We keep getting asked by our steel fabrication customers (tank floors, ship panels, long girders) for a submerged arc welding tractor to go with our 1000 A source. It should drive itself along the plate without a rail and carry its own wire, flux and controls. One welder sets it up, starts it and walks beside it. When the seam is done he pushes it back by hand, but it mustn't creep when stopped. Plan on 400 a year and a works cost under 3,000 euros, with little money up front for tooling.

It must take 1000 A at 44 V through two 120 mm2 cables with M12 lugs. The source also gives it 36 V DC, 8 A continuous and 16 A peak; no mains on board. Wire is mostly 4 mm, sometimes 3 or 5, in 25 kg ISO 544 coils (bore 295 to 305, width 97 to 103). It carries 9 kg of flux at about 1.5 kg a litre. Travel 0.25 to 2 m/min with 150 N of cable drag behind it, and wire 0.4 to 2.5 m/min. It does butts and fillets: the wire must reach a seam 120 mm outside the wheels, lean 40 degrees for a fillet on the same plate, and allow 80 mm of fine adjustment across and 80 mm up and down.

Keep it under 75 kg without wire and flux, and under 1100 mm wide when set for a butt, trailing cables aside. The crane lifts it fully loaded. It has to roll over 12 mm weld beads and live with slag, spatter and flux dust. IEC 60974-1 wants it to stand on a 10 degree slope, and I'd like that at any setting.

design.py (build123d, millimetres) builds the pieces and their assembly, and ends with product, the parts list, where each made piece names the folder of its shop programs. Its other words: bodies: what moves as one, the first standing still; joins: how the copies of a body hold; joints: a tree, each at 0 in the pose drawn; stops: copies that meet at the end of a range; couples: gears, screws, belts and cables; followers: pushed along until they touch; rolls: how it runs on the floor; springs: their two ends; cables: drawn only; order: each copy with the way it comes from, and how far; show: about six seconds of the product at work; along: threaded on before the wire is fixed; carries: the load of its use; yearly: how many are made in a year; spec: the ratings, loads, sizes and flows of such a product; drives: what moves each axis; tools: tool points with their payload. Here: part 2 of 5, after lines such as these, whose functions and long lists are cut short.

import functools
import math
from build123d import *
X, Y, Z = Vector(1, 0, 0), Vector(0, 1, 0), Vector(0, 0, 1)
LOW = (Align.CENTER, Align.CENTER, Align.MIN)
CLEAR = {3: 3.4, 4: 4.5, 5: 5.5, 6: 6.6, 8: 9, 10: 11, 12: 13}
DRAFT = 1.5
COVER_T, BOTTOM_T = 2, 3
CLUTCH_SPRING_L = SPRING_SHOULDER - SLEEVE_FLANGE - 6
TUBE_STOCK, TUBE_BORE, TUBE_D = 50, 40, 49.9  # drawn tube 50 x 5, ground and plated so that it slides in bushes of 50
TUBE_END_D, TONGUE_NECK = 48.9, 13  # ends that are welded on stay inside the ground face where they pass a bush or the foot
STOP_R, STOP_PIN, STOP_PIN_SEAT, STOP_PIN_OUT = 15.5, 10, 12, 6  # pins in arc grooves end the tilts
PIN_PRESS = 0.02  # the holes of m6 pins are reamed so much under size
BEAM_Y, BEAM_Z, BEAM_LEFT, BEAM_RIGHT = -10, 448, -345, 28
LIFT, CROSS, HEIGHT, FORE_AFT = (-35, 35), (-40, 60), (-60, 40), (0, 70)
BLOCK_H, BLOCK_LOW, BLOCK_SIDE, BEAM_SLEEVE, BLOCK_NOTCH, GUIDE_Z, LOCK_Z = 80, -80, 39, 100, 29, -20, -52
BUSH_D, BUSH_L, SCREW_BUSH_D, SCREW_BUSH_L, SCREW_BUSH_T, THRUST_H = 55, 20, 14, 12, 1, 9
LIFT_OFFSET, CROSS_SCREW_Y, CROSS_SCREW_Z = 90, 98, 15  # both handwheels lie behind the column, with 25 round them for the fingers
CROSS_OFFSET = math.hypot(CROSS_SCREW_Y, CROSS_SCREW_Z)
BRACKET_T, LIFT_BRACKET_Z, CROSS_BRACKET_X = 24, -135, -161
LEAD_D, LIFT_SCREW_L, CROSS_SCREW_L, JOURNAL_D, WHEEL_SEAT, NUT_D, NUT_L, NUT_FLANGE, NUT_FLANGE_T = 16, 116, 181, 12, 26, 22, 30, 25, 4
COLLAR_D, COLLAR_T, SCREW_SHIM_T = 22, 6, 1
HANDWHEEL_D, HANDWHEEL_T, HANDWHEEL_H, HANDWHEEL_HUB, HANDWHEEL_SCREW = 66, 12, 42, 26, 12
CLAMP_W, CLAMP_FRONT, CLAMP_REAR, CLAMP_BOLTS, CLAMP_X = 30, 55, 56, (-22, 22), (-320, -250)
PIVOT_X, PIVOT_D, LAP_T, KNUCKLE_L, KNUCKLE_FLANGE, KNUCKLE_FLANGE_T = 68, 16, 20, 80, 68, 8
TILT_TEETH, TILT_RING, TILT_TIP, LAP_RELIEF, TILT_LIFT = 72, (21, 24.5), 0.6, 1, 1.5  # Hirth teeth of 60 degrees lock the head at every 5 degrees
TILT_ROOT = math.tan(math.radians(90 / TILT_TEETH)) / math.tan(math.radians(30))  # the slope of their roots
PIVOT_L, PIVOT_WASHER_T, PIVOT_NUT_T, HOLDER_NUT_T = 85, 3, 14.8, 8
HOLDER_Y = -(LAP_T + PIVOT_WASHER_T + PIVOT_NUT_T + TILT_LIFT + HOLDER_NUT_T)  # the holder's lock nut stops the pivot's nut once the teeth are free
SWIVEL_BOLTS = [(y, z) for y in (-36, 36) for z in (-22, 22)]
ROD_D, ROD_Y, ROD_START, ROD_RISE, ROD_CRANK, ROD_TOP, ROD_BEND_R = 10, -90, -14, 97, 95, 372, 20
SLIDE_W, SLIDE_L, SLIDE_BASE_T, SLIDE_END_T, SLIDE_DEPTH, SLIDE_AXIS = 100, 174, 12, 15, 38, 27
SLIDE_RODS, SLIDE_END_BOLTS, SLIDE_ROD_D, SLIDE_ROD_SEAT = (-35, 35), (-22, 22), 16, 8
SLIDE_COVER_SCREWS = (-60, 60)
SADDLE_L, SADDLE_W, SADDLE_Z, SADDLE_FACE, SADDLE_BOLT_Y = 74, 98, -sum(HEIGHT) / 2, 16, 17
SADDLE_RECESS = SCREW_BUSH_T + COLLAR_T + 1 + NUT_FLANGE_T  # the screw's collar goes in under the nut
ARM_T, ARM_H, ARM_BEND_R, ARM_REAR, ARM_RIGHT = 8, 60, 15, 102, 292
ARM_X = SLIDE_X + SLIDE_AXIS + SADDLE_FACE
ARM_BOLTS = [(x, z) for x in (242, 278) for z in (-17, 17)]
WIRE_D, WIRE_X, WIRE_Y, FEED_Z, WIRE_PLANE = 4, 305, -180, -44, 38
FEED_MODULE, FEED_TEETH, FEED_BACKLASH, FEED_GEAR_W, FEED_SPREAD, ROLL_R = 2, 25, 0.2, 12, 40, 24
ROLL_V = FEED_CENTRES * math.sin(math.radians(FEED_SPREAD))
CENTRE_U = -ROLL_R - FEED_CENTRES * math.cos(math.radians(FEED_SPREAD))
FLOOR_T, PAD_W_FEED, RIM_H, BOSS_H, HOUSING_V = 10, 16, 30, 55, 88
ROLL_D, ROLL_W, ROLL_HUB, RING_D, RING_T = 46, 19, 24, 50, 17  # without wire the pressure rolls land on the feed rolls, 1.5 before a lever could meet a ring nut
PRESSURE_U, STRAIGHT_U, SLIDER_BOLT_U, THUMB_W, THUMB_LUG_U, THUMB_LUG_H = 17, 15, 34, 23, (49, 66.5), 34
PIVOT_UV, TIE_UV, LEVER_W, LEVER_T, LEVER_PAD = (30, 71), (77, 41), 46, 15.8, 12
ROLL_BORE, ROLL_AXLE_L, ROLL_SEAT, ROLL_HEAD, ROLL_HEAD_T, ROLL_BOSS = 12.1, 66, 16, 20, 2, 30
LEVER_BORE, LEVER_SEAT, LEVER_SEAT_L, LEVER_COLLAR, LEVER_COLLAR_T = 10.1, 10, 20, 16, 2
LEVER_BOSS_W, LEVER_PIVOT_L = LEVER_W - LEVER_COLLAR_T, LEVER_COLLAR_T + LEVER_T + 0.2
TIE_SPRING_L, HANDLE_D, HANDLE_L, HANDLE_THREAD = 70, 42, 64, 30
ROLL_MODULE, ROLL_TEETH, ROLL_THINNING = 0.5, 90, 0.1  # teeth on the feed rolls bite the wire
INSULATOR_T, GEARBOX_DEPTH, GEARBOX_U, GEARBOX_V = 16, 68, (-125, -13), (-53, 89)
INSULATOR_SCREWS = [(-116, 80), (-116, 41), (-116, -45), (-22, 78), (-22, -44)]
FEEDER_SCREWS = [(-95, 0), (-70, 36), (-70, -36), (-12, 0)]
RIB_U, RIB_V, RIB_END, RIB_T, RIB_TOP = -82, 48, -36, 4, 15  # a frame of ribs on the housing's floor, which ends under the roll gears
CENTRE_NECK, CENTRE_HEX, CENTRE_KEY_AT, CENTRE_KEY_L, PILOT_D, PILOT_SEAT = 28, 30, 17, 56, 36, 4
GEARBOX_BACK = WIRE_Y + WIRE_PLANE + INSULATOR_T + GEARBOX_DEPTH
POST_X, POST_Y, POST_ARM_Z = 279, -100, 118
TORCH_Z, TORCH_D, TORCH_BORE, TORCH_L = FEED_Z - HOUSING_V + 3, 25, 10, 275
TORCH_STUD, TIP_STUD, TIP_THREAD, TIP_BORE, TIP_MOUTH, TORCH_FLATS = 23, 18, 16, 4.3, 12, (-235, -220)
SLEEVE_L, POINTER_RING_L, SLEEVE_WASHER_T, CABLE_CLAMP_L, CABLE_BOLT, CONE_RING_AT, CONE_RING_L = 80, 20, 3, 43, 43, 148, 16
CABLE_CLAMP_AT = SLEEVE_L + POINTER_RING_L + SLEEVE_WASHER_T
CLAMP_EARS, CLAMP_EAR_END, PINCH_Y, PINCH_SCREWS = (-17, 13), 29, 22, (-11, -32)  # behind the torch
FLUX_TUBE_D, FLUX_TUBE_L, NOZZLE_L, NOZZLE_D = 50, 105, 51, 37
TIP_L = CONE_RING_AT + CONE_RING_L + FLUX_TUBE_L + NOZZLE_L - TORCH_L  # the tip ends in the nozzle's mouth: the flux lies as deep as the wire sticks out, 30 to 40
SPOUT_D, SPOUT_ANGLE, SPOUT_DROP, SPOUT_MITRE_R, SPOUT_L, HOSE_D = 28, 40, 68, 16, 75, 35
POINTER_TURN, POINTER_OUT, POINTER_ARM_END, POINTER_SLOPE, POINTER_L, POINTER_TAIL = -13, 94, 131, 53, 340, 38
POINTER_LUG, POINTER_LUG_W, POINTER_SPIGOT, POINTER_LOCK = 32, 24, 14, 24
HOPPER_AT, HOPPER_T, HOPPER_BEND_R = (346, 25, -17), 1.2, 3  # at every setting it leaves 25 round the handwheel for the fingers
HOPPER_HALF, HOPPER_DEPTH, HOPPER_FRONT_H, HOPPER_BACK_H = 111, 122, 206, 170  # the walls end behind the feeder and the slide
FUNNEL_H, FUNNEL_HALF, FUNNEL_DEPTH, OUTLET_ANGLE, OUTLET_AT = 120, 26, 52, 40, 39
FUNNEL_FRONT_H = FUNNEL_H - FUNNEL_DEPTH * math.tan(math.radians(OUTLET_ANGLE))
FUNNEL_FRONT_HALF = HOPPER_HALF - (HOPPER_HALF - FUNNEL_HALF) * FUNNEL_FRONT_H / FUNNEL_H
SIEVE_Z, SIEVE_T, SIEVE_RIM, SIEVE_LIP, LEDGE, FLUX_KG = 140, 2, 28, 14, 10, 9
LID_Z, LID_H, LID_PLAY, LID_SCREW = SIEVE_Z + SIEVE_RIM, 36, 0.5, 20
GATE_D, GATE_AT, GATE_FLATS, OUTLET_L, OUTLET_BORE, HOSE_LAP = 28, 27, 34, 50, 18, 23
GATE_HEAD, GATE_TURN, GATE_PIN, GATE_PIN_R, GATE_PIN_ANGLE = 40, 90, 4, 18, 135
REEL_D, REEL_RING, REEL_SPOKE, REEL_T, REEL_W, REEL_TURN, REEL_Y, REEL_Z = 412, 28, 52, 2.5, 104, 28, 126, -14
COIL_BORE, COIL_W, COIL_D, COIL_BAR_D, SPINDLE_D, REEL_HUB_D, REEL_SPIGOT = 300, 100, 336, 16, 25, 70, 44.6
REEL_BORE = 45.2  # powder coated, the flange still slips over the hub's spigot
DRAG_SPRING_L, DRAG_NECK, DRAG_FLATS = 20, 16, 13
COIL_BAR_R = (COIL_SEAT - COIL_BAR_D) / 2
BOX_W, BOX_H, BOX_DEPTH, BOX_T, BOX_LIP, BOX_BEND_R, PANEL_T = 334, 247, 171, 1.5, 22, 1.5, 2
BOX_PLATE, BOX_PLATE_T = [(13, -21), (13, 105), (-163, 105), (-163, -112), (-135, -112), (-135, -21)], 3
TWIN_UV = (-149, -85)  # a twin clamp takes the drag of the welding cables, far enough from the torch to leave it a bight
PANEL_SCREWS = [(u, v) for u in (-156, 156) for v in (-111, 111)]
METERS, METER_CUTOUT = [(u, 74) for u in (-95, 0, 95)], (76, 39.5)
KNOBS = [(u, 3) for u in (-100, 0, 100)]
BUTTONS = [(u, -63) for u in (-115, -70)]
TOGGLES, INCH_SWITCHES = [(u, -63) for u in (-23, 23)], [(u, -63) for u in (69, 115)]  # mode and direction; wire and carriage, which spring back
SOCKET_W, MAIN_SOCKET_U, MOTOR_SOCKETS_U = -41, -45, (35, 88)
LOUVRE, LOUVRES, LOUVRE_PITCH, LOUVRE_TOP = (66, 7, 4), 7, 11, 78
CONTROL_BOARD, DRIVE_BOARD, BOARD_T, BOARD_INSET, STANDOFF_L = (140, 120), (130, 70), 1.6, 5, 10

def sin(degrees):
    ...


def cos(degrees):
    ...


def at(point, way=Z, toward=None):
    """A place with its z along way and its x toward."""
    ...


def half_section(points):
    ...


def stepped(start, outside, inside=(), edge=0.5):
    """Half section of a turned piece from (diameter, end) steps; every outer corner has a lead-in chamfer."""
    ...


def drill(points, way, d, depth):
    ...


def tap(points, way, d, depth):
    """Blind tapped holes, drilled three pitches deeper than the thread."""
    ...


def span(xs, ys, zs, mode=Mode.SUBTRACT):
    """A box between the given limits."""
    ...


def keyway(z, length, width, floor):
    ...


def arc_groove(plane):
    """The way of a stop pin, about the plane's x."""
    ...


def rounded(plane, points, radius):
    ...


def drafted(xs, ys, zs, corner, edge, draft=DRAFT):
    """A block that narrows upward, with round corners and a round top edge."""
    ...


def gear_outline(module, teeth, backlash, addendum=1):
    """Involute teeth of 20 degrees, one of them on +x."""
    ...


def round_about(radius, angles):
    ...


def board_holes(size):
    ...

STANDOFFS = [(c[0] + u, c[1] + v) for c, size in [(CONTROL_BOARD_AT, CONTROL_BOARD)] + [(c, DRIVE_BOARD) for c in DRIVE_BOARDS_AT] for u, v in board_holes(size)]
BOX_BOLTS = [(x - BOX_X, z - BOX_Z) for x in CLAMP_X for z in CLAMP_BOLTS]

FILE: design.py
def split_bracket(offset, bore):
    """Clamps on a tube, and carries a screw or its nut beside it.."""
    with BuildPart() as bracket:
        with BuildSketch() as outline:
            Circle(TUBE_STOCK / 2 + 8)
            with Locations((offset / 2, 0)):
                SlotCenterToCenter(offset, 32)
            with Locations((0, 35)):
                Rectangle(26, 30)
            fillet([v for v in outline.vertices() if abs(math.hypot(v.X, v.Y) - TUBE_STOCK / 2 - 8) < 0.01 and (abs(v.Y) > 1)], 6.5)
        extrude(amount=-BRACKET_T)
        drill([(0, 0, 0)], -Z, TUBE_D + 0.1, BRACKET_T)
        drill([(offset, 0, 0)], -Z, bore, BRACKET_T)
        span((-1.5, 1.5), (20, 51), (-BRACKET_T, 0))
        drill([(0, 42, -BRACKET_T / 2)], -X, CLEAR[8], 20)
        drill([(0, 42, -BRACKET_T / 2)], X, 8, 20)
    return bracket.part


def make_screw_bracket():
    return split_bracket(LIFT_OFFSET, SCREW_BUSH_D)


def make_nut_bracket():
    return split_bracket(CROSS_OFFSET, NUT_D)


def handwheel_flat(end, way):
    """The flat for a handwheel's set screw, near that end of a journal."""
    span((JOURNAL_D / 2 - 1, 10), (-7, 7), sorted((end - way * 19, end - way * 7)))


LIFT_JOURNAL, CROSS_JOURNAL = THRUST_H + BRACKET_T + SCREW_BUSH_T, 2 * (BLOCK_SIDE + SCREW_BUSH_T)  # from the collar to the handwheel


def collar_screw(journal, length):  # M16, from its collar
    with BuildPart() as screw:
        revolve(stepped(-journal - WHEEL_SEAT, [(JOURNAL_D - 0.04, 0), (COLLAR_D, COLLAR_T), (13, COLLAR_T + 4), (LEAD_D, length)], edge=0.9), Axis.Z)
        handwheel_flat(-journal - WHEEL_SEAT, -1)
    return screw.part


def make_lead_screw():  # on its thrust bearing it lifts the full load with 2 N m
    return collar_screw(LIFT_JOURNAL, LIFT_SCREW_L)


def make_cross_screw():  # it moves the beam with 1 N m, or 2 N m at the worst overhang
    return collar_screw(CROSS_JOURNAL, CROSS_SCREW_L)


HEIGHT_COLLAR = SCREW_BUSH_T - SLIDE_L / 2
HEIGHT_THREAD = (HEIGHT_COLLAR + COLLAR_T + 4, SLIDE_L / 2 - SCREW_BUSH_T - SCREW_SHIM_T - 0.2)


def make_height_screw():  # it runs in two lined bushes; the laden head stands by the collar on the lower one's flange, with 1.4 MPa
    end = SLIDE_L / 2 + SLIDE_END_T + WHEEL_SEAT
    with BuildPart() as screw:
        revolve(stepped(-end, [(JOURNAL_D - 0.04, HEIGHT_COLLAR), (COLLAR_D, HEIGHT_COLLAR + COLLAR_T), (13, HEIGHT_THREAD[0]), (LEAD_D, HEIGHT_THREAD[1]), (JOURNAL_D - 0.04, end)], edge=0.9), Axis.Z)
        handwheel_flat(-end, -1)
        handwheel_flat(end, 1)
    return screw.part


def make_lead_nut():
    with BuildPart() as nut:
        revolve(stepped(-NUT_FLANGE_T, [(NUT_FLANGE, 0), (NUT_D + 0.07, NUT_L - 2)], [(LEAD_D, NUT_L - 2)]), Axis.Z)
    return nut.part


def make_handwheel():
    with BuildPart() as wheel:
        revolve(stepped(0, [(HANDWHEEL_HUB, HANDWHEEL_H - HANDWHEEL_T), (HANDWHEEL_D, HANDWHEEL_H)], [(JOURNAL_D, HANDWHEEL_H)], edge=1), Axis.Z)
        with PolarLocations(HANDWHEEL_D / 2 + 5, 8):  # finger hollows
            Cylinder(10, HANDWHEEL_H, align=LOW, mode=Mode.SUBTRACT)
        drill([(0, 0, HANDWHEEL_SCREW)], X, 6, HANDWHEEL_HUB)
    return wheel.part


def make_beam_clamp():
    """Carries the control box on its front and the reel's spindle on its back.."""
    with BuildPart() as clamp:
        extrude(rounded(Plane.XY.offset(-CLAMP_W / 2), [(-CLAMP_FRONT, 34), (-CLAMP_FRONT, -34), (-14, -34), (-14, -56), (14, -56), (14, -34), (CLAMP_REAR, -34), (CLAMP_REAR, 12), (20, 34)], 6.5), CLAMP_W, dir=Z)
        drill([(0, 0, -CLAMP_W / 2)], Z, TUBE_D + 0.1, CLAMP_W)
        span((-1.5, 1.5), (-60, -20), (-CLAMP_W / 2, CLAMP_W / 2))
        drill([(0, -44.5, 0)], -X, 8, 15)
        drill([(0, -44.5, 0)], X, CLEAR[8], 15)
        tap([(-CLAMP_FRONT, v, 0) for v in CLAMP_BOLTS], X, 8, 20)
        tap([(CLAMP_REAR, REEL_Z, 0)], -X, 16, 22)
    return clamp.part


def half_lap(side):
    """Cuts the round end of a knuckle half, about the origin: it lies on +x, and its shank leads to that side along z."""
    span((-40, LAP_RELIEF), (-40, 40), sorted((-side * 40, side * 30)))
    span((LAP_T, 40), (-40, 40), sorted((-side * 40, side * 22)))
    with BuildSketch(Plane.YZ) as corners:
        with Locations((0, -side * 20)):
            Rectangle(80, 40)
        Circle(TUBE_D / 2, mode=Mode.SUBTRACT)
    extrude(corners.sketch, 40, dir=X, mode=Mode.SUBTRACT)


def lap_teeth(first):
    """A ring of face teeth on the lap, which mesh on x = 0. first: the angle of one gap."""
    inner, outer = TILT_RING[0] - 0.2, TILT_RING[1] + 0.2
    root, top = -TILT_ROOT * inner, TILT_TIP + 0.2
    half = (top - root) * math.tan(math.radians(30))
    with BuildSketch(Plane.YZ.offset(-TILT_TIP)) as blank:
        Circle(TILT_RING[1])
        Circle(TILT_RING[0], mode=Mode.SUBTRACT)
    extrude(blank.sketch, TILT_TIP + LAP_RELIEF)
    with BuildPart(mode=Mode.PRIVATE) as gap:
        with BuildSketch(Plane.YZ.offset(inner)):
            Polygon((0, root), (half, top), (-half, top), align=None)
        extrude(amount=outer - inner, dir=(1, 0, -TILT_ROOT))
    with Locations(*[at((0, 0, 0), -X, Z) * Rot(0, 0, first + 360 * k / TILT_TEETH) for k in range(TILT_TEETH)]):
        add(gap.part, mode=Mode.SUBTRACT)


def make_beam_tongue():
    weld = BEAM_RIGHT - PIVOT_X
    with BuildPart() as tongue:
        revolve(stepped(weld - 15, [(TUBE_BORE - 0.3, weld), (TUBE_END_D, weld + TONGUE_NECK), (TUBE_D, TUBE_D / 2 + 0.5)], edge=2.5), Axis.Z)  # its weld lies in the chamfer and is dressed flush
        half_lap(-1)
        lap_teeth(0)
        drill([(0, 0, 0)], X, PIVOT_D, LAP_T)
        drill([(0, 0, STOP_R)], X, STOP_PIN - PIN_PRESS, STOP_PIN_SEAT)
    return tongue.part


def make_knuckle():
    with BuildPart() as knuckle:
        revolve(stepped(-TUBE_D / 2 - 0.5, [(TUBE_D, KNUCKLE_L - KNUCKLE_FLANGE_T), (KNUCKLE_FLANGE, KNUCKLE_L)], edge=0.4), Axis.Z)
        half_lap(1)
        lap_teeth(180 / TILT_TEETH)
        drill([(0, 0, 0)], X, PIVOT_D + 0.1, LAP_T)
        extrude(arc_groove(Plane((0, 0, 0), x_dir=Z, z_dir=X)), STOP_PIN_OUT + 0.5, mode=Mode.SUBTRACT)
        extrude(arc_groove(Plane.XY.offset(KNUCKLE_L)), -STOP_PIN_OUT - 0.5, mode=Mode.SUBTRACT)
    return knuckle.part


def make_pivot_bolt():  # knurled under its head; with 30 N m from an open spanner on its nut the teeth hold 380 N m, over five times the laden head
    with BuildPart() as bolt:
        revolve(stepped(-PIVOT_L, [(PIVOT_D, -41), (13, -37), (PIVOT_D - 0.04, -LAP_T + 1), (PIVOT_D + 0.03, 0), (28, 8)], edge=0.9), Axis.Z)
    return bolt.part


def make_swivel_ring():  # it stands 0.4 off the slide, so that its screws grip the knuckle's flange
    with BuildPart() as ring:
        revolve(stepped(-6, [(SLIDE_W, KNUCKLE_FLANGE_T - 0.4)], [(TUBE_D + 0.4, 0), (KNUCKLE_FLANGE + 0.2, KNUCKLE_FLANGE_T - 0.4)], edge=0.4), Axis.Z)
        drill([(y, z, -6) for y, z in SWIVEL_BOLTS], Z, CLEAR[8], 20)
    return ring.part


def make_rod_holder():
    length = HOLDER_Y - ROD_Y + 14
    with BuildPart() as holder:
        revolve(stepped(0, [(25, length)], edge=1), Axis.Z)
        tap([(0, 0, 0)], Z, PIVOT_D, 20)
        drill([(-15, 0, length - 14)], X, ROD_D + 0.1, 30)
        drill([(0, 0, length - 14)], Z, 6, 14)
    return holder.part


ROD_PATH = [(0, ROD_START), (0, ROD_RISE), (-ROD_CRANK, ROD_RISE), (-ROD_CRANK, ROD_TOP)]


def make_guide_rod():
    with BuildPart() as rod:
        with BuildLine() as path:
            FilletPolyline(*ROD_PATH, radius=ROD_BEND_R)
        with BuildSketch(Plane((0, ROD_START, 0), z_dir=Y)):
            Circle(ROD_D / 2)
        sweep(path=path.wire())
    return rod.part


def make_guide_eye():  # insulates the live wire
    with BuildPart() as eye:
        revolve(stepped(-24, [(28, 28)], [(ROD_D + 0.1, 0), (0, 28)], edge=1), Axis.Z)
        drill([(-15, 0, 14)], X, 12, 30)
        drill([(0, 0, -12)], X, 4, 15)
    return eye.part


def make_slide_base():
    """It lies with x across the slide, y along it and z away from the knuckle."""
    with BuildPart() as base:
        Box(SLIDE_W, SLIDE_L, SLIDE_BASE_T, align=LOW)
        drill([(y, z, 0) for y, z in SWIVEL_BOLTS], Z, 8, SLIDE_BASE_T)
        drill([(-STOP_R, 0, 0)], Z, STOP_PIN - PIN_PRESS, SLIDE_BASE_T)
        for side in (-1, 1):
            tap([(x, side * SLIDE_L / 2, SLIDE_BASE_T / 2) for x in SLIDE_END_BOLTS], -side * Y, 6, 14)
            tap([(side * SLIDE_W / 2, y, SLIDE_BASE_T / 2) for y in SLIDE_COVER_SCREWS], -side * X, 4, 10)
    return base.part


def make_slide_cover():  # closes one side of the slide, and keeps flux from the rods and the screw
    with BuildPart() as plate:
        with BuildSketch():
            RectangleRounded(SLIDE_DEPTH, SLIDE_L + 2 * SLIDE_END_T, 2)
            with Locations(*[((SLIDE_BASE_T - SLIDE_DEPTH) / 2, y) for y in SLIDE_COVER_SCREWS]):
                Circle(CLEAR[4] / 2, mode=Mode.SUBTRACT)
        extrude(amount=COVER_T)
    return plate.part


def make_slide_end():
    """About the screw, with z outward."""
    with BuildPart() as end:
        with BuildSketch():
            with Locations((0, SLIDE_DEPTH / 2 - SLIDE_AXIS)):
                RectangleRounded(SLIDE_W, SLIDE_DEPTH, 2)
        extrude(amount=SLIDE_END_T)
        drill([(0, 0, 0)], Z, SCREW_BUSH_D, SLIDE_END_T)
        drill([(x, 0, 0) for x in SLIDE_RODS], Z, SLIDE_ROD_D, SLIDE_ROD_SEAT)
        drill([(x, SLIDE_BASE_T / 2 - SLIDE_AXIS, 0) for x in SLIDE_END_BOLTS], Z, CLEAR[6], SLIDE_END_T)
    return end.part


def make_saddle():
    """About the screw, which lies along z."""
    half = SADDLE_L / 2
    with BuildPart() as saddle:
        span((SLIDE_BASE_T + 0.5 - SLIDE_AXIS, SADDLE_FACE + 4), (-SADDLE_W / 2, SADDLE_W / 2), (-half, half), Mode.ADD)
        span((SADDLE_FACE, 30), (-SLIDE_W, SLIDE_W), (-ARM_H / 2 - 0.15, ARM_H / 2 + 0.15))
        drill([(0, y, -half) for y in SLIDE_RODS], Z, SLIDE_ROD_D + 2, SADDLE_L)
        drill([(0, 0, -half)], Z, LEAD_D + 1, SADDLE_L)
        drill([(0, 0, -half)], Z, NUT_D, SADDLE_RECESS + NUT_L - 1)
        drill([(0, 0, -half)], Z, NUT_FLANGE + 0.4, SADDLE_RECESS)
        drill([(0, 0, half)], -Z, COLLAR_D - 1, SCREW_BUSH_T + SCREW_SHIM_T + 1)  # room for the upper bush's flange
        tap([(SADDLE_FACE, SADDLE_BOLT_Y, 0)], -X, 10, 18)
    return saddle.part


def make_feeder_arm():
    """Its corner lies at the origin: one leg slides along y, the other carries the gearbox.."""
    rear, right, bolt = ARM_REAR - GEARBOX_BACK, ARM_RIGHT - ARM_X, SADDLE_BOLT_Y - GEARBOX_BACK
    with BuildPart() as arm:
        with BuildSketch() as section:
            Polygon((0, 0), (right, 0), (right, ARM_T), (ARM_T, ARM_T), (ARM_T, rear), (0, rear), align=None)
            fillet(section.vertices().sort_by_distance((0, 0))[0], ARM_BEND_R + ARM_T)
            fillet(section.vertices().sort_by_distance((ARM_T, ARM_T))[0], ARM_BEND_R)
        extrude(amount=ARM_H / 2, both=True)
        with BuildSketch(Plane.YZ):
            with Locations((bolt + FORE_AFT[1] / 2, 0)):
                SlotCenterToCenter(FORE_AFT[1], 10.4)
        extrude(amount=ARM_T, mode=Mode.SUBTRACT)
        drill([(x - ARM_X, 0, z) for x, z in ARM_BOLTS], Y, CLEAR[8], ARM_T)
    return arm.part


# ---------------------------------------------------------------- wire feeder

HOUSING_OUTLINE = [(-105, HOUSING_V), (-105, 48), (-117, 16), (-117, -16), (-105, -48), (-105, -HOUSING_V), (46, -HOUSING_V), (46, -20), (68, -20), (68, 20), (46, 20), (46, HOUSING_V)]
HOUSING_HOLLOW = [(-96, HOUSING_V - 9), (-96, 46), (-108, 14), (-108, -14), (-96, -46), (-96, 9 - HOUSING_V), (20, 9 - HOUSING_V), (20, -56), (90, -56), (90, 56), (20, 56), (20, HOUSING_V - 9)]
ROLLS = [(-ROLL_R, side * ROLL_V) for side in (1, -1)]
PIVOTS = [(PIVOT_UV[0], side * PIVOT_UV[1]) for side in (1, -1)]


@functools.cache
def feeder_casting(stock=0):
    """The feeder housing as cast; stock is left on its back and on the tops of its bosses."""
    with BuildPart() as hollow:
        extrude(rounded(Plane.XY.offset(FLOOR_T), HOUSING_HOLLOW, 6), RIM_H, dir=Z, taper=-DRAFT)
        fillet(hollow.faces().sort_by(Axis.Z)[0].edges(), 3)
    with BuildPart() as housing:
        extrude(rounded(Plane.XY, HOUSING_OUTLINE, 8), RIM_H, dir=Z, taper=DRAFT)
        add(hollow.part, mode=Mode.SUBTRACT)
        for side in (-1, 1):
            add(drafted((-17, 16), sorted((side * 61, side * (HOUSING_V - 0.8))), (FLOOR_T - 2, BOSS_H), 5, 2))  # for the wire guide and the torch
            add(drafted((8, PIVOT_UV[0]), sorted((side * 63, side * 81)), (FLOOR_T - 2, LEVER_BOSS_W - 2), 2, 0))  # web to the lever's boss
        with Locations(*[(u, v, FLOOR_T - 2) for u, v in PIVOTS]):
            Cone(12.5, 11.5, LEVER_BOSS_W - FLOOR_T + 2 + stock, align=LOW)
        with Locations(*[(u, v, FLOOR_T - 2) for u, v in ROLLS]):
            Cone(ROLL_BOSS / 2 + 0.5, ROLL_BOSS / 2, PAD_W_FEED - FLOOR_T + 2 + stock, align=LOW)
        add(drafted((RIB_U - RIB_T / 2, RIB_U + RIB_T / 2), (-RIB_V, RIB_V), (FLOOR_T - 2, RIB_TOP), 1.5, 0))
        for v in (-RIB_V, RIB_V):
            add(drafted((RIB_U - RIB_T / 2, RIB_END), (v - RIB_T / 2, v + RIB_T / 2), (FLOOR_T - 2, RIB_TOP), 1.5, 0))
        add(drafted((4, 52), (-11, 11), (FLOOR_T - 2, PAD_W_FEED + stock), 3, 0))  # way of the straightener
        add(drafted(THUMB_LUG_U, (-17, 17), (FLOOR_T - 2, THUMB_LUG_H), 4, 2))  # lug for its thumb screw
        if stock:
            extrude(rounded(Plane.XY, HOUSING_OUTLINE, 8), stock, dir=-Z, taper=-DRAFT)
    return housing.part


def make_feeder_housing():
    with BuildPart() as housing:
        add(feeder_casting())
        drill([(CENTRE_U, 0, 0)], Z, CENTRE_NECK + 2, FLOOR_T)
        drill([(CENTRE_U, 0, 0)], Z, PILOT_D, PILOT_SEAT)
        drill([(u, v, 0) for u, v in ROLLS], Z, ROLL_SEAT, PAD_W_FEED)
        drill([(u, v, 0) for u, v in ROLLS], Z, ROLL_HEAD + 0.5, ROLL_HEAD_T)
        drill([(u, v, LEVER_BOSS_W) for u, v in PIVOTS], -Z, LEVER_SEAT, LEVER_SEAT_L + 1)
        drill([(SLIDER_BOLT_U, 0, 0)], Z, 6, PAD_W_FEED)
        drill([(u, v, 0) for u, v in FEEDER_SCREWS], Z, CLEAR[6], FLOOR_T)
        drill([(u, v, FLOOR_T - 2) for u, v in FEEDER_SCREWS], Z, 12, 3)
        drill([(48, 0, THUMB_W)], X, 8, 20)
        for side, d in ((1, 12), (-1, 20)):
            drill([(0, side * (HOUSING_V - 3), WIRE_PLANE)], side * Y, 36, 5)
            drill([(0, side * 60, WIRE_PLANE)], side * Y, d, 26)
    return housing.part


def make_insulator():
    with BuildPart() as plate:
        with BuildSketch():
            with Locations((-60, 23.5)):
                RectangleRounded(130, 155, 4)
        extrude(amount=-INSULATOR_T)
        drill([(CENTRE_U, 0, 0)], -Z, PILOT_D, INSULATOR_T)
        drill([(u, v, 0) for u, v in FEEDER_SCREWS], -Z, 6, INSULATOR_T)
        drill([(u, v, 0) for u, v in INSULATOR_SCREWS], -Z, CLEAR[5], INSULATOR_T)
        drill([(u, v, 0) for u, v in INSULATOR_SCREWS], -Z, 10, 8)
    return plate.part


GEAR_FACE = PAD_W_FEED + 0.5
ROLL_FACE = GEAR_FACE + FEED_GEAR_W
CENTRE_FACE = ROLL_FACE - 0.8  # the centre gear's teeth pass under the rolls
HUB_TOP = ROLL_AXLE_L - 0.3


def make_pilot_ring():  # it centres insulator and housing on the gearbox, and so sets the gears' mesh
    with BuildPart() as pilot:
        revolve(stepped(0.1 - INSULATOR_T - PILOT_SEAT, [(PILOT_D - 0.03, PILOT_SEAT - 0.1)], [(CENTRE_NECK + 1.5, PILOT_SEAT - 0.1)]), Axis.Z)
    return pilot.part


def make_centre_hub():  # it keeps the welding current from the gearbox; at the rated torque its long key bears 16 MPa and its hexagon 9
    with BuildPart() as hub:
        revolve(stepped(1 - INSULATOR_T, [(CENTRE_NECK, CENTRE_FACE), (40, 66)]), Axis.Z)
        hexagon(CENTRE_HEX - 0.06, GEAR_FACE, CENTRE_FACE)
        drill([(0, 0, -INSULATOR_T)], Z, 15, 70)
        drill([(0, 0, 50)], Z, 22, 16)
        span((0, 9.8), (-2.5, 2.5), (-INSULATOR_T, 50))
    return hub.part


def make_centre_gear():
    with BuildPart() as gear:
        extrude(Pos(0, 0, GEAR_FACE) * gear_outline(FEED_MODULE, FEED_TEETH, FEED_BACKLASH), CENTRE_FACE - GEAR_FACE, dir=Z)
        socket_in(CENTRE_FACE, CENTRE_HEX, CENTRE_FACE - GEAR_FACE)
    return gear.part


def make_hub_cap():  # its spigot is knurled
    with BuildPart() as cap:
        revolve(stepped(-5, [(22.1, 0), (45, 14)], edge=1), Axis.Z)
    return cap.part


def make_roll_axle():  # pressed in from behind, where the insulator shuts in its head; under roll pressure and wire thrust its seat bears 35 MPa
    with BuildPart() as pin:
        revolve(stepped(0, [(ROLL_HEAD, ROLL_HEAD_T), (ROLL_SEAT + 0.03, PAD_W_FEED), (ROLL_BORE - 0.06, ROLL_AXLE_L)]), Axis.Z)
        tap([(0, 0, ROLL_AXLE_L)], -Z, 6, 15)
    return pin.part


def make_lever_pivot():  # from the top of its boss; its shank is knurled and pressed in, and bears 20 MPa
    with BuildPart() as pin:
        revolve(stepped(-LEVER_SEAT_L, [(LEVER_SEAT + 0.03, 0), (LEVER_COLLAR, LEVER_COLLAR_T), (LEVER_BORE - 0.06, LEVER_PIVOT_L)]), Axis.Z)
        tap([(0, 0, LEVER_PIVOT_L)], -Z, 5, 12)
    return pin.part


def make_roll_gear():
    with BuildPart() as gear:
        extrude(Pos(0, 0, GEAR_FACE) * gear_outline(FEED_MODULE, FEED_TEETH, FEED_BACKLASH), FEED_GEAR_W, dir=Z)
        revolve(stepped(PAD_W_FEED + 0.1, [(20, GEAR_FACE), (ROLL_HUB - 0.03, ROLL_FACE + ROLL_W - 1), (21.8, ROLL_FACE + ROLL_W + 2), (ROLL_HUB, HUB_TOP)], edge=0.3), Axis.Z)
        drill([(0, 0, 0)], Z, ROLL_BORE, HUB_TOP)
        extrude(keyway(ROLL_FACE + 10, 10, 4, ROLL_HUB / 2 - 2.5), 5, mode=Mode.SUBTRACT)
    return gear.part


def make_feed_roll():
    root, half = ROLL_R - WIRE_D / 2 * math.sqrt(2), ROLL_W / 2
    r, bore = ROLL_D / 2 + 1, ROLL_HUB / 2
    side = [(bore, half - 0.5), (bore + 1.5, half + 1), (r, half + 1), (r, r - root), (root + 0.3, 0.3)]
    with BuildPart() as roll:
        extrude(gear_outline(ROLL_MODULE, ROLL_TEETH, ROLL_THINNING), half, both=True)
        revolve(half_section([(a, -b) for a, b in side] + side[::-1]), Axis.Z, mode=Mode.INTERSECT)  # V groove for 3 to 5 mm wire
        span((0, bore + 1.8), (-2, 2), (-half, half))
    return roll.part


def make_ring_nut():
    with BuildPart() as ring:
        revolve(stepped(0, [(RING_D, RING_T)], [(ROLL_HUB, RING_T)], edge=1.5), Axis.Z)
        drill([(x, 0, RING_T) for x in (-18.5, 18.5)], -Z, 4, 5)  # for a pin spanner
    return ring.part


def make_pressure_lever():
    """About its pivot and its middle plane; the lower lever is the same piece turned over."""
    roll, tie = (PRESSURE_U - PIVOT_UV[0], ROLL_V - PIVOT_UV[1]), (TIE_UV[0] - PIVOT_UV[0], TIE_UV[1] - PIVOT_UV[1])
    with BuildPart() as lever:
        with BuildSketch() as outline:
            SlotArc(Line((0, 0), roll, mode=Mode.PRIVATE), 23)
            with Locations((tie[0] / 2 + 1, tie[1])):
                RectangleRounded(tie[0] + 22, LEVER_PAD, 3)
            fillet([v for v in outline.vertices() if 0 < v.X < 8 and abs(abs(v.Y - tie[1]) - LEVER_PAD / 2) < 0.01], 5.5)
        extrude(amount=LEVER_T / 2, both=True)
        drill([(0, 0, -LEVER_T / 2), (*roll, -LEVER_T / 2)], Z, 10, LEVER_T)
        drill([(0, 0, -LEVER_T / 2)], Z, LEVER_BORE, LEVER_T)
        with BuildSketch(Plane.XZ.offset(-tie[1])):  # fork for the tie rod
            with Locations((tie[0] + 6, 0)):
                SlotCenterToCenter(20, 8.6)
        extrude(amount=LEVER_PAD, both=True, mode=Mode.SUBTRACT)
    return lever.part


def make_roller_spacer():
    with BuildPart() as spacer:
        revolve(stepped(0, [(15, 3.6)], [(10.2, 3.6)], edge=0.3), Axis.Z)
    return spacer.part


def make_straightener_slide():
    with BuildPart() as slide:
        with BuildSketch():
            with Locations((24.5, 0)):
                RectangleRounded(37, 18, 2)
            with Locations((SLIDER_BOLT_U, 0)):
                SlotCenterToCenter(3, CLEAR[6], mode=Mode.SUBTRACT)
        extrude(amount=14.4)
        drill([(STRAIGHT_U, 0, 0)], Z, 10, 15)
    return slide.part


def make_tension_handle():
    with BuildPart() as handle:
        revolve(stepped(-HANDLE_L, [(HANDLE_D, 0)], [(8, 0)], edge=1.5), Axis.Z)
        drill([(0, 0, -HANDLE_L)], Z, 20, HANDLE_L - HANDLE_THREAD)  # cup for the spring
    return handle.part


def make_wire_inlet():  # its shank is knurled
    with BuildPart() as inlet:
        revolve(stepped(-20, [(12.03, 0), (20, 5)], [(6, 5)], edge=0.8), Axis.Z)
    return inlet.part


# ---------------------------------------------------------------- torch, pointer and flux

def make_torch_bar():
    with BuildPart() as bar:
        revolve(stepped(-TORCH_L, [(TORCH_D, 0), (17.6, 3), (20, TORCH_STUD)], [(TORCH_BORE, TORCH_STUD)], edge=0.9), Axis.Z)
        tap([(0, 0, -TORCH_L)], Z, TIP_THREAD, TIP_STUD + 2)
        for side in (-1, 1):  # spanner flats
            span(sorted((side * 11, side * 15)), (-15, 15), TORCH_FLATS)
    return bar.part


def make_contact_tip():  # one is kept for each size of wire
    bore, stud = TIP_BORE / 2, TIP_THREAD / 2
    funnel = [(TIP_MOUTH / 2, TIP_STUD), (bore, TIP_STUD - (TIP_MOUTH / 2 - bore) / math.tan(math.radians(30)))]  # wider than the torch's bore, so that the wire finds no ledge
    with BuildPart() as tip:
        revolve(half_section([(bore, -TIP_L), (5.5, -TIP_L), (11, -20), (11, 0), (stud - 1.5, 0), (stud - 1.5, 4), (stud, 4), (stud, TIP_STUD - 1.2), (stud - 1.2, TIP_STUD), *funnel]), Axis.Z)
        for side in (-1, 1):
            span(sorted((side * 9.5, side * 12)), (-10, 10), (-16, -4))
    return tip.part


def make_torch_sleeve():
    with BuildPart() as sleeve:
        revolve(stepped(-CABLE_CLAMP_AT, [(30, -SLEEVE_L), (34, 0)], [(TORCH_D + 0.2, 0)], edge=0.4), Axis.Z)
    return sleeve.part


def make_sleeve_washer():  # keeps the welding current from the pointer
    with BuildPart() as washer:
        revolve(stepped(0, [(42, SLEEVE_WASHER_T)], [(30.2, SLEEVE_WASHER_T)], edge=0.3), Axis.Z)
    return washer.part


def make_pointer_ring():
    """One set screw holds it on the sleeve, another holds the arm in its lug."""
    with BuildPart() as ring:
        with BuildSketch(Plane.XY.offset(-POINTER_RING_L / 2)) as outline:
            Circle(20)
            with Locations((POINTER_LUG / 2, 0)):
                Rectangle(POINTER_LUG, POINTER_LUG_W)
            fillet([v for v in outline.vertices() if 0 < v.X < 20], 6.5)
        extrude(amount=POINTER_RING_L - 0.3)
        drill([(0, 0, -POINTER_RING_L)], Z, 30.2, 2 * POINTER_RING_L)
        drill([(0, 0, 0)], X, POINTER_SPIGOT, POINTER_LUG)
        drill([(0, 0, 0), (POINTER_LOCK, 0, 0)], Y, 5, 21)
    return ring.part

def make_pointer_arm():
    """Along z from the torch's axis; it turns in the ring to set the pointer's slope."""
    with BuildPart() as arm:
        revolve(stepped(16, [(POINTER_SPIGOT - 0.05, POINTER_LUG), (20, 62), (16, 66), (22, POINTER_ARM_END)], edge=0.8), Axis.Z)
        drill([(-12, 0, POINTER_OUT)], X, 4.1, 24)
        drill([(0, 0, POINTER_OUT)], Z, 6, 50)
        drill([(0, 0, POINTER_OUT + 18)], Z, 9, 50)
    return arm.part


def make_pointer_rod():
    with BuildPart() as rod:
        Cylinder(2, POINTER_L, align=LOW)
        chamfer(rod.edges().filter_by(GeomType.CIRCLE), 0.5)
    return rod.part


def make_cable_clamp():
    """The lugs are bolted to a solid tab, with 40 N m; two screws of its own draw the ring onto the torch."""
    with BuildPart() as clamp:
        with BuildSketch() as outline:
            Circle(19)
            with Locations((-30, 0)):
                Rectangle(60, 20)
            with Locations((sum(CLAMP_EARS) / 2, CLAMP_EAR_END / 2)):
                Rectangle(CLAMP_EARS[1] - CLAMP_EARS[0], CLAMP_EAR_END)
            fillet([v for v in outline.vertices() if -20 < v.X < 20 and 9 < abs(v.Y) < 19], 6.5)
        extrude(amount=-CABLE_CLAMP_L)
        drill([(0, 0, 0)], -Z, TORCH_D + 0.1, CABLE_CLAMP_L)
        span((-1.5, 1.5), (10, CLAMP_EAR_END), (-CABLE_CLAMP_L, 0))
        drill([(0, PINCH_Y, z) for z in PINCH_SCREWS], X, CLEAR[6], CLAMP_EARS[1])
        drill([(0, PINCH_Y, z) for z in PINCH_SCREWS], -X, 6, -CLAMP_EARS[0])
        drill([(-CABLE_BOLT, -10, -CABLE_CLAMP_L / 2)], Y, CLEAR[12], 20)
    return clamp.part


def make_cone_ring():  # insulates the flux cone
    with BuildPart() as ring:
        revolve(stepped(-14, [(FLUX_TUBE_D - 4.2, 0), (FLUX_TUBE_D + 2, CONE_RING_L)], [(TORCH_D + 0.2, CONE_RING_L)]), Axis.Z)
        drill([(0, 0, CONE_RING_L / 2)], X, 6, 30)
        drill([(0, 0, -7)], X, 4, 30)
        drill([(0, 0, -7)], -X, 4, 30)
    return ring.part


SPOUT_WAY = Vector(0, sin(SPOUT_ANGLE), cos(SPOUT_ANGLE))
SPOUT_ROOT = Vector(0, FLUX_TUBE_D / 2, -SPOUT_DROP) - SPOUT_WAY * ((FLUX_TUBE_D / 2 - SPOUT_MITRE_R) / sin(SPOUT_ANGLE))


def make_flux_tube():
    with BuildPart() as pipe:
        with BuildSketch():
            Circle(FLUX_TUBE_D / 2)
            Circle(FLUX_TUBE_D / 2 - 2, mode=Mode.SUBTRACT)
        extrude(amount=-FLUX_TUBE_L)
        drill([SPOUT_ROOT - SPOUT_WAY * 10], SPOUT_WAY, SPOUT_D + 0.2, 100)
        drill([(-30, 0, -7)], X, CLEAR[4], 60)
    return pipe.part


def make_flux_spout():
    with BuildPart() as spout:
        with BuildSketch(Plane.XY.offset(-30)):
            Circle(SPOUT_D / 2)
            Circle(SPOUT_D / 2 - 2, mode=Mode.SUBTRACT)
        extrude(amount=SPOUT_L + 30)
        split(bisect_by=Plane((0, 0, 0), z_dir=(cos(SPOUT_ANGLE), 0, sin(SPOUT_ANGLE))))
    return spout.part


def make_flux_nozzle():
    r, tip = FLUX_TUBE_D / 2, NOZZLE_D / 2
    with BuildPart() as nozzle:
        revolve(half_section([(tip - 2.5, -NOZZLE_L), (tip, -NOZZLE_L), (r, -4), (r, 0), (r - 2.05, 0), (r - 2.05, 7.5), (r - 2.55, 8), (r - 4, 8), (r - 4, -4)]), Axis.Z)
    return nozzle.part


def bent_wall(upper, lower, angle):
    """A hopper wall whose inside lies on z = 0: an upright leg on +y, and a leg that leans in by angle. Both outlines count from the corner, and leave out their two points on it."""
    setback, half = HOPPER_BEND_R * math.tan(math.radians(angle / 2)), (upper[0][0], upper[-1][0])
    axis = Axis((0, setback, -HOPPER_BEND_R), X)
    with BuildPart() as wall:
        for points, turn, way in ((upper, 0, 1), (lower, angle, -1)):
            with BuildSketch(Plane.XY.rotated((turn, 0, 0))):
                Polygon((half[0], way * setback), *[(x, way * y) for x, y in points], (half[1], way * setback), align=None)
            extrude(amount=HOPPER_T, dir=Z.rotate(Axis.X, turn))
        with BuildSketch(Plane.XZ.offset(-setback)):
            with Locations((sum(half) / 2, HOPPER_T / 2)):
                Rectangle(abs(half[1] - half[0]), HOPPER_T)
        revolve(axis=axis, revolution_arc=angle)
    return wall.part


SIDE_LEAN = math.degrees(math.atan((HOPPER_HALF - FUNNEL_HALF) / FUNNEL_H))
BACK_LEAN = math.degrees(math.atan((HOPPER_DEPTH - FUNNEL_DEPTH) / FUNNEL_H))
WELD_GAP, CORNER_RELIEF = 0.5, 6  # the corners are closed but for a relief at the bends, which the weld fills


def make_hopper_right():
    edge = [(HOPPER_DEPTH, HOPPER_BACK_H), (HOPPER_DEPTH, CORNER_RELIEF), (HOPPER_DEPTH - WELD_GAP, CORNER_RELIEF / 2)]
    return bent_wall([(0, HOPPER_FRONT_H), *edge], [(0, FUNNEL_FRONT_H / cos(SIDE_LEAN)), (FUNNEL_DEPTH, FUNNEL_H / cos(SIDE_LEAN))], SIDE_LEAN)


def make_hopper_left():
    with BuildPart() as wall:
        add(mirror(make_hopper_right(), Plane.YZ, mode=Mode.PRIVATE))
    return wall.part


def make_hopper_back():
    half, slope = HOPPER_HALF + HOPPER_T, FUNNEL_H / cos(BACK_LEAN)
    edge = [(half, HOPPER_BACK_H), (half, CORNER_RELIEF), (HOPPER_HALF - WELD_GAP, CORNER_RELIEF / 2)]
    return bent_wall([(-x, y) for x, y in edge[::-1]] + edge, [(-FUNNEL_HALF, slope), (FUNNEL_HALF, slope)], BACK_LEAN)


def make_hopper_front():
    side = [(HOPPER_HALF + 2, HOPPER_FRONT_H), (HOPPER_HALF + 2, 0), (FUNNEL_FRONT_HALF + 2, -FUNNEL_FRONT_H)]
    with BuildPart() as wall:
        extrude(rounded(Plane.XY, side + [(-x, y) for x, y in side[::-1]], 1.5), HOPPER_T, dir=Z)
        drill([(0, LID_Z + LID_SCREW, 0)], Z, CLEAR[8], HOPPER_T)
    return wall.part


def make_hopper_floor():  # about the outlet
    back = OUTLET_AT - FUNNEL_DEPTH / cos(OUTLET_ANGLE)
    with BuildPart() as floor:
        with BuildSketch():
            Polygon((-FUNNEL_HALF, back), (FUNNEL_HALF, back), (FUNNEL_FRONT_HALF, OUTLET_AT), (-FUNNEL_FRONT_HALF, OUTLET_AT), align=None)
            Circle(15.2, mode=Mode.SUBTRACT)
        extrude(amount=HOPPER_T)
    return floor.part


def make_hopper_pad():
    with BuildPart() as pad:
        with BuildSketch():
            RectangleRounded(90, 90, 8)
            Circle(6.15, mode=Mode.SUBTRACT)
        extrude(amount=4)
    return pad.part


def make_flux_sieve():  # a tray, lifted out by the lips of its two rims
    def outline(t):
        x = HOPPER_HALF - 1 - t
        side = [(x, t), (x, SIEVE_RIM - t), (HOPPER_HALF - 1 - SIEVE_LIP, SIEVE_RIM - t)]
        return [(-u, v) for u, v in side[::-1]] + side

    with BuildPart() as sieve:
        with BuildSketch(Plane.XZ):
            with BuildLine():
                FilletPolyline(*outline(0), radius=2 * SIEVE_T)
                FilletPolyline(*outline(SIEVE_T), radius=SIEVE_T)
                for k in (0, -1):
                    Line(outline(0)[k], outline(SIEVE_T)[k])
            make_face()
        extrude(amount=(HOPPER_DEPTH - 3) / 2, both=True)
        with BuildSketch():
            with GridLocations(10, 54, 20, 2):
                SlotOverall(46, 4, rotation=90)
        extrude(amount=SIEVE_T, mode=Mode.SUBTRACT)
    return sieve.part


def make_flux_lid():  # it lies on the sieve's lips, with its upstand against the front wall
    def outline(t):
        return [(t, LID_H), (t, t), (HOPPER_DEPTH - LID_PLAY, t)]

    with BuildPart() as lid:
        with BuildSketch(Plane.YZ):
            with BuildLine():
                FilletPolyline(*outline(0), radius=HOPPER_BEND_R + HOPPER_T)
                FilletPolyline(*outline(HOPPER_T), radius=HOPPER_BEND_R)
                for k in (0, -1):
                    Line(outline(0)[k], outline(HOPPER_T)[k])
            make_face()
        extrude(amount=HOPPER_HALF - LID_PLAY, both=True)
        drill([(0, 0, LID_SCREW)], Y, CLEAR[8], HOPPER_T)
    return lid.part


def make_sieve_ledge():
    with BuildPart() as ledge:
        Box(LEDGE, 90, LEDGE)
    return ledge.part


def make_hopper_outlet():
    with BuildPart() as outlet:
        revolve(stepped(-HOPPER_T, [(30, 0), (50, OUTLET_L), (SPOUT_D, OUTLET_L + 28)], [(OUTLET_BORE, OUTLET_L + 28)]), Axis.Z)
        for side in (-1, 1):
            span(sorted((side * GATE_FLATS / 2, side * 30)), (-30, 30), (6, OUTLET_L))
        drill([(-20, 0, GATE_AT)], X, GATE_D, 40)
        drill([(GATE_FLATS / 2, -GATE_PIN_R * sin(GATE_PIN_ANGLE), GATE_AT + GATE_PIN_R * cos(GATE_PIN_ANGLE))], -X, GATE_PIN - PIN_PRESS, 7.5)
    return outlet.part


def make_flux_gate():  # a plug cock: its wing lies along the bore when it is open
    half = GATE_FLATS / 2
    with BuildPart() as gate:
        revolve(stepped(-half - 20, [(12, -half + 0.5), (GATE_D - 0.2, half), (GATE_HEAD, half + 22)], edge=0.8), Axis.Z)
        drill([(-20, 0, 0)], X, OUTLET_BORE, 40)
        for side in (-1, 1):
            span((-21, 21), sorted((side * 3.5, side * 21)), (half + 5, half + 23))
        with BuildSketch(Plane.XY.offset(half)):  # the ends of this notch meet the pin, open and shut
            for r in (GATE_PIN_R, GATE_PIN_R + GATE_PIN / 2):
                SlotArc(CenterArc((0, 0), r, GATE_PIN_ANGLE - GATE_TURN, GATE_TURN, mode=Mode.PRIVATE), GATE_PIN + 0.1)
        extrude(amount=5, mode=Mode.SUBTRACT)
    return gate.part


POST_FOOT = FEED_Z + GEARBOX_V[1]


def make_hopper_post():
    arm = POST_ARM_Z - POST_FOOT
    with BuildPart() as post:
        revolve(stepped(-20, [(16, 10), (13, 14), (25, arm + 20)], edge=0.9), Axis.Z)
        drill([(-15, 0, arm)], X, 16.25, 30)
        drill([(0, 0, arm)], Z, 8, 20)
    return post.part


HOPPER_ARM_L = HOPPER_AT[1] - HOPPER_T - 4 - POST_Y + 22


def make_hopper_arm():
    with BuildPart() as arm:
        revolve(stepped(-4, [(12, 0), (16, HOPPER_ARM_L)]), Axis.Z)
        span((6, 10), (-8, 8), (HOPPER_ARM_L - 30, HOPPER_ARM_L - 14))
    return arm.part


# ---------------------------------------------------------------- reel

COIL_BARS, HUB_SCREWS = round_about(COIL_BAR_R, range(0, 360, 90)), round_about(28.5, range(45, 360, 90))
REEL_HUB_FROM, REEL_HUB_TO = -4, REEL_W + 2 * REEL_T + 4


def make_reel_flange():
    with BuildPart() as flange:
        with BuildSketch(mode=Mode.PRIVATE) as windows:
            Circle(REEL_D / 2 - REEL_RING)
            Rectangle(REEL_D, REEL_SPOKE, mode=Mode.SUBTRACT)
            Rectangle(REEL_SPOKE, REEL_D, mode=Mode.SUBTRACT)
            fillet(windows.vertices(), 22)
        with BuildSketch():
            Circle(REEL_D / 2)
            add(windows.sketch, mode=Mode.SUBTRACT)
            Circle(REEL_BORE / 2, mode=Mode.SUBTRACT)
            with Locations(*COIL_BARS):
                Circle(CLEAR[8] / 2, mode=Mode.SUBTRACT)
            with Locations(*HUB_SCREWS):
                Circle(CLEAR[5] / 2, mode=Mode.SUBTRACT)
        extrude(amount=REEL_T)
    return flange.part


def make_reel_hub():  # insulates the live wire
    with BuildPart() as hub:
        revolve(stepped(REEL_HUB_FROM, [(REEL_SPIGOT, REEL_T), (REEL_HUB_D, REEL_T + REEL_W), (REEL_SPIGOT, REEL_HUB_TO)], [(SPINDLE_D, REEL_HUB_TO)]), Axis.Z)
        tap([(x, y, REEL_T) for x, y in HUB_SCREWS], Z, 5, 16)  # the outer flange is only centred here: it comes off over the drag nut to change the coil
    return hub.part


def make_coil_bar():
    with BuildPart() as bar:
        r = COIL_BAR_D / 2
        revolve(half_section([(0, 0), (r - 0.5, 0), (r, 0.5), (r, REEL_W - 8), (r - 1.5, REEL_W), (0, REEL_W)]), Axis.Z)  # its outer end leads the coil on
        tap([(0, 0, 0)], Z, 8, 16)
        tap([(0, 0, REEL_W)], -Z, 8, 16)
    return bar.part


def make_reel_spindle():
    seat = CLAMP_REAR - REEL_Y
    with BuildPart() as spindle:
        revolve(stepped(seat - 20, [(16, seat - 4), (13, seat), (35, REEL_HUB_FROM), (SPINDLE_D - 0.2, REEL_HUB_TO - 2), (DRAG_NECK, REEL_HUB_TO + 8), (12, REEL_HUB_TO + 45)], edge=0.9), Axis.Z)
        for side in (-1, 1):
            span(sorted((side * 15, side * 20)), (-20, 20), (seat + 10, seat + 26))
            span(sorted((side * DRAG_FLATS / 2, side * 10)), (-10, 10), (REEL_HUB_TO - 1, REEL_HUB_TO + 9))
    return spindle.part


def make_drag_washer():  # it sits on the spindle's flats, so that the reel can't turn the nut
    with BuildPart() as washer:
        with BuildSketch(mode=Mode.PRIVATE) as hole:
            Circle(DRAG_NECK / 2 + 0.25)
            Rectangle(DRAG_FLATS + 0.5, 20, mode=Mode.INTERSECT)
        with BuildSketch():
            Circle(22)
            add(hole.sketch, mode=Mode.SUBTRACT)
        extrude(amount=4)
    return washer.part


# ---------------------------------------------------------------- control box

def make_box_wrap():
    """Top, back and bottom in one sheet, with a lip for the panel above and below."""
    def outline(t):
        v = BOX_H / 2 - t
        return [(BOX_H / 2 - BOX_LIP, -t), (v, -t), (v, t - BOX_DEPTH), (-v, t - BOX_DEPTH), (-v, -t), (BOX_LIP - BOX_H / 2, -t)]

    with BuildPart() as wrap:
        with BuildSketch(Plane.YZ):
            with BuildLine():
                FilletPolyline(*outline(0), radius=BOX_BEND_R + BOX_T)
                FilletPolyline(*outline(BOX_T), radius=BOX_BEND_R)
                for k in (0, -1):
                    Line(outline(0)[k], outline(BOX_T)[k])
            make_face()
        extrude(amount=BOX_W / 2 - BOX_T, both=True)
        drill([(u, v, 0) for u, v in PANEL_SCREWS], -Z, 5.4, 3)  # M4 clinch nuts
        drill([(u, v, -BOX_DEPTH) for u, v in STANDOFFS], Z, 4.2, 3)
        drill([(u, v, -BOX_DEPTH) for u, v in [*BOX_BOLTS, TWIN_UV]], Z, CLEAR[8], 3)
        drill([(MAIN_SOCKET_U, -BOX_H / 2, SOCKET_W)], Y, 30.2, 3)
        drill([(u, -BOX_H / 2, SOCKET_W) for u in MOTOR_SOCKETS_U], Y, 20.2, 3)
    return wrap.part


def make_box_plate():  # stiffens the back where the box hangs on the beam, and carries the cables' clamp on its leg
    with BuildPart() as plate:
        extrude(rounded(Plane.XY, BOX_PLATE, 8), BOX_PLATE_T, dir=Z)
        drill([(u, v, 0) for u, v in [*BOX_BOLTS, TWIN_UV]], Z, CLEAR[8], BOX_PLATE_T)
    return plate.part


LOUVRE_PLACES = [(0, LOUVRE_TOP - k * LOUVRE_PITCH) for k in range(LOUVRES)]


def make_box_side():
    length, width, height = LOUVRE
    with BuildPart() as hood:
        with BuildSketch(Plane.YZ):
            Polygon((-width / 2, 0), (width / 2, 0), (-width / 2, height), align=None)
        extrude(amount=length / 2, both=True)
        with BuildSketch(Plane.XZ):
            Polygon((-length / 2, 0), (length / 2, 0), (length / 2 - height, height), (height - length / 2, height), align=None)
        extrude(amount=width, both=True, mode=Mode.INTERSECT)
    with BuildPart() as side:
        with BuildSketch():
            Rectangle(BOX_DEPTH, BOX_H)
        extrude(amount=BOX_T)
        with Locations(*[(x, y, BOX_T) for x, y in LOUVRE_PLACES]):
            add(hood.part)
        with Locations(*LOUVRE_PLACES):
            add(hood.part, mode=Mode.SUBTRACT)
    return side.part


def make_front_panel():
    with BuildPart() as panel:
        with BuildSketch():
            RectangleRounded(BOX_W, BOX_H, 2)
            with Locations(*METERS):
                RectangleRounded(*METER_CUTOUT, 0.5, mode=Mode.SUBTRACT)
            for d, places in ((CLEAR[4], PANEL_SCREWS), (8.3, KNOBS), (3, [(u + 11.5, v) for u, v in KNOBS]), (22.3, BUTTONS), (12.2, TOGGLES + INCH_SWITCHES)):
                with Locations(*places):
                    Circle(d / 2, mode=Mode.SUBTRACT)
        extrude(amount=PANEL_T)
    return panel.part


def circuit_board(size):
    with BuildPart() as board:
        with BuildSketch():
            Rectangle(*size)
            with Locations(*board_holes(size)):
                Circle(1.6, mode=Mode.SUBTRACT)
        extrude(amount=BOARD_T)
    return board.part


def make_control_board():
    return circuit_board(CONTROL_BOARD)


def make_drive_board():
    return circuit_board(DRIVE_BOARD)


# ---------------------------------------------------------------- bought parts

def socket_in(top, across, depth):
    with BuildSketch(Plane.XY.offset(top)) as key:
        RegularPolygon(across / 2, 6, major_radius=False)
    extrude(key.sketch, -depth, mode=Mode.SUBTRACT)


def hexagon(across, low, high):
    with BuildSketch(Plane.XY.offset(low)) as flats:
        RegularPolygon(across / 2, 6, major_radius=False)
    extrude(flats.sketch, high - low)


def shank(d, length):
    revolve(half_section([(0, -length), (d / 2 - 0.6, -length), (d / 2, 0.6 - length), (d / 2, 0), (0, 0)]), Axis.Z)


KEY = {3: 2.5, 4: 3, 5: 4, 6: 5, 8: 6, 10: 8}
SPANNER = {5: 8, 8: 13, 10: 16, 12: 18, 16: 24}


def cap_screw(d, length):  # ISO 4762
    with BuildPart() as screw:
        revolve(stepped(0, [({3: 5.5, 4: 7, 5: 8.5, 6: 10, 8: 13, 10: 16}[d], d)], edge=0.05 * d), Axis.Z)
        shank(d, length)
        socket_in(d, KEY[d], 0.55 * d)
    return screw.part


def button_screw(d, length):  # ISO 7380
    r, high = {3: 5.7, 4: 7.6, 5: 9.5, 8: 14, 10: 17.5}[d] / 2, 0.55 * d
    with BuildPart() as screw:
        revolve(half_section([(0, 0), (r, 0), (r, 0.15 * high), (0.85 * r, 0.5 * high), (0.5 * r, high), (0, high)]), Axis.Z)
        shank(d, length)
        socket_in(high, 0.6 * d, 0.6 * high)
    return screw.part


def countersunk_screw(d, length):  # ISO 10642
    with BuildPart() as screw:
        revolve(half_section([(0, 0), (0, -0.62 * d), (d / 2, -0.62 * d), (1.12 * d, 0)]), Axis.Z)
        shank(d, length)
        socket_in(0, 4, 2.6)
    return screw.part


def hex_bolt(d, length):  # ISO 4017
    with BuildPart() as bolt:
        hexagon(SPANNER[d], 0, {8: 5.3, 10: 6.4, 12: 7.5}[d])
        shank(d, length)
    return bolt.part


def set_screw(d, length, socket=2.5):  # ISO 4026, or threaded rod
    with BuildPart() as screw:
        shank(d, length)
        if socket:
            socket_in(0, d / 2, socket)
    return screw.part


def hex_nut(d, high, across=None):
    with BuildPart() as nut:
        hexagon(across or SPANNER[d], 0, high)
        drill([(0, 0, 0)], Z, d, high)
    return nut.part


def make_lock_nut():  # ISO 7040
    with BuildPart() as nut:
        hexagon(SPANNER[12], 0, 10.8)
        with Locations((0, 0, 10.8)):
            Cone(8.45, 7.2, 3.6, align=LOW)
        drill([(0, 0, 0)], Z, 12, 15)
    return nut.part


def ring(bore, outside, high, start=0):
    with BuildPart() as part:
        revolve(stepped(start, [(outside, start + high)], [(bore, start + high)], edge=0), Axis.Z)
    return part.part


def make_screw_bush():  # flanged composite bush, from under its flange
    with BuildPart() as bush:
        revolve(stepped(SCREW_BUSH_T - SCREW_BUSH_L, [(SCREW_BUSH_D, 0), (20, SCREW_BUSH_T)], [(JOURNAL_D + 0.02, SCREW_BUSH_T)], edge=0), Axis.Z)
    return bush.part


def make_thrust_bearing_seat():  # 51101: the housing washer with the ring of balls
    with BuildPart() as washer:
        revolve(stepped(0, [(26, 2.8), (23.8, THRUST_H - 2.8)], [(13, 2.8), (14.2, THRUST_H - 2.8)], edge=0), Axis.Z)
    return washer.part


def make_clutch_spring():
    return ring(37.4, 43, CLUTCH_SPRING_L)


def make_tension_spring():
    return ring(11, 18, TIE_SPRING_L)


def make_drag_spring():
    return ring(17, 22, DRAG_SPRING_L)
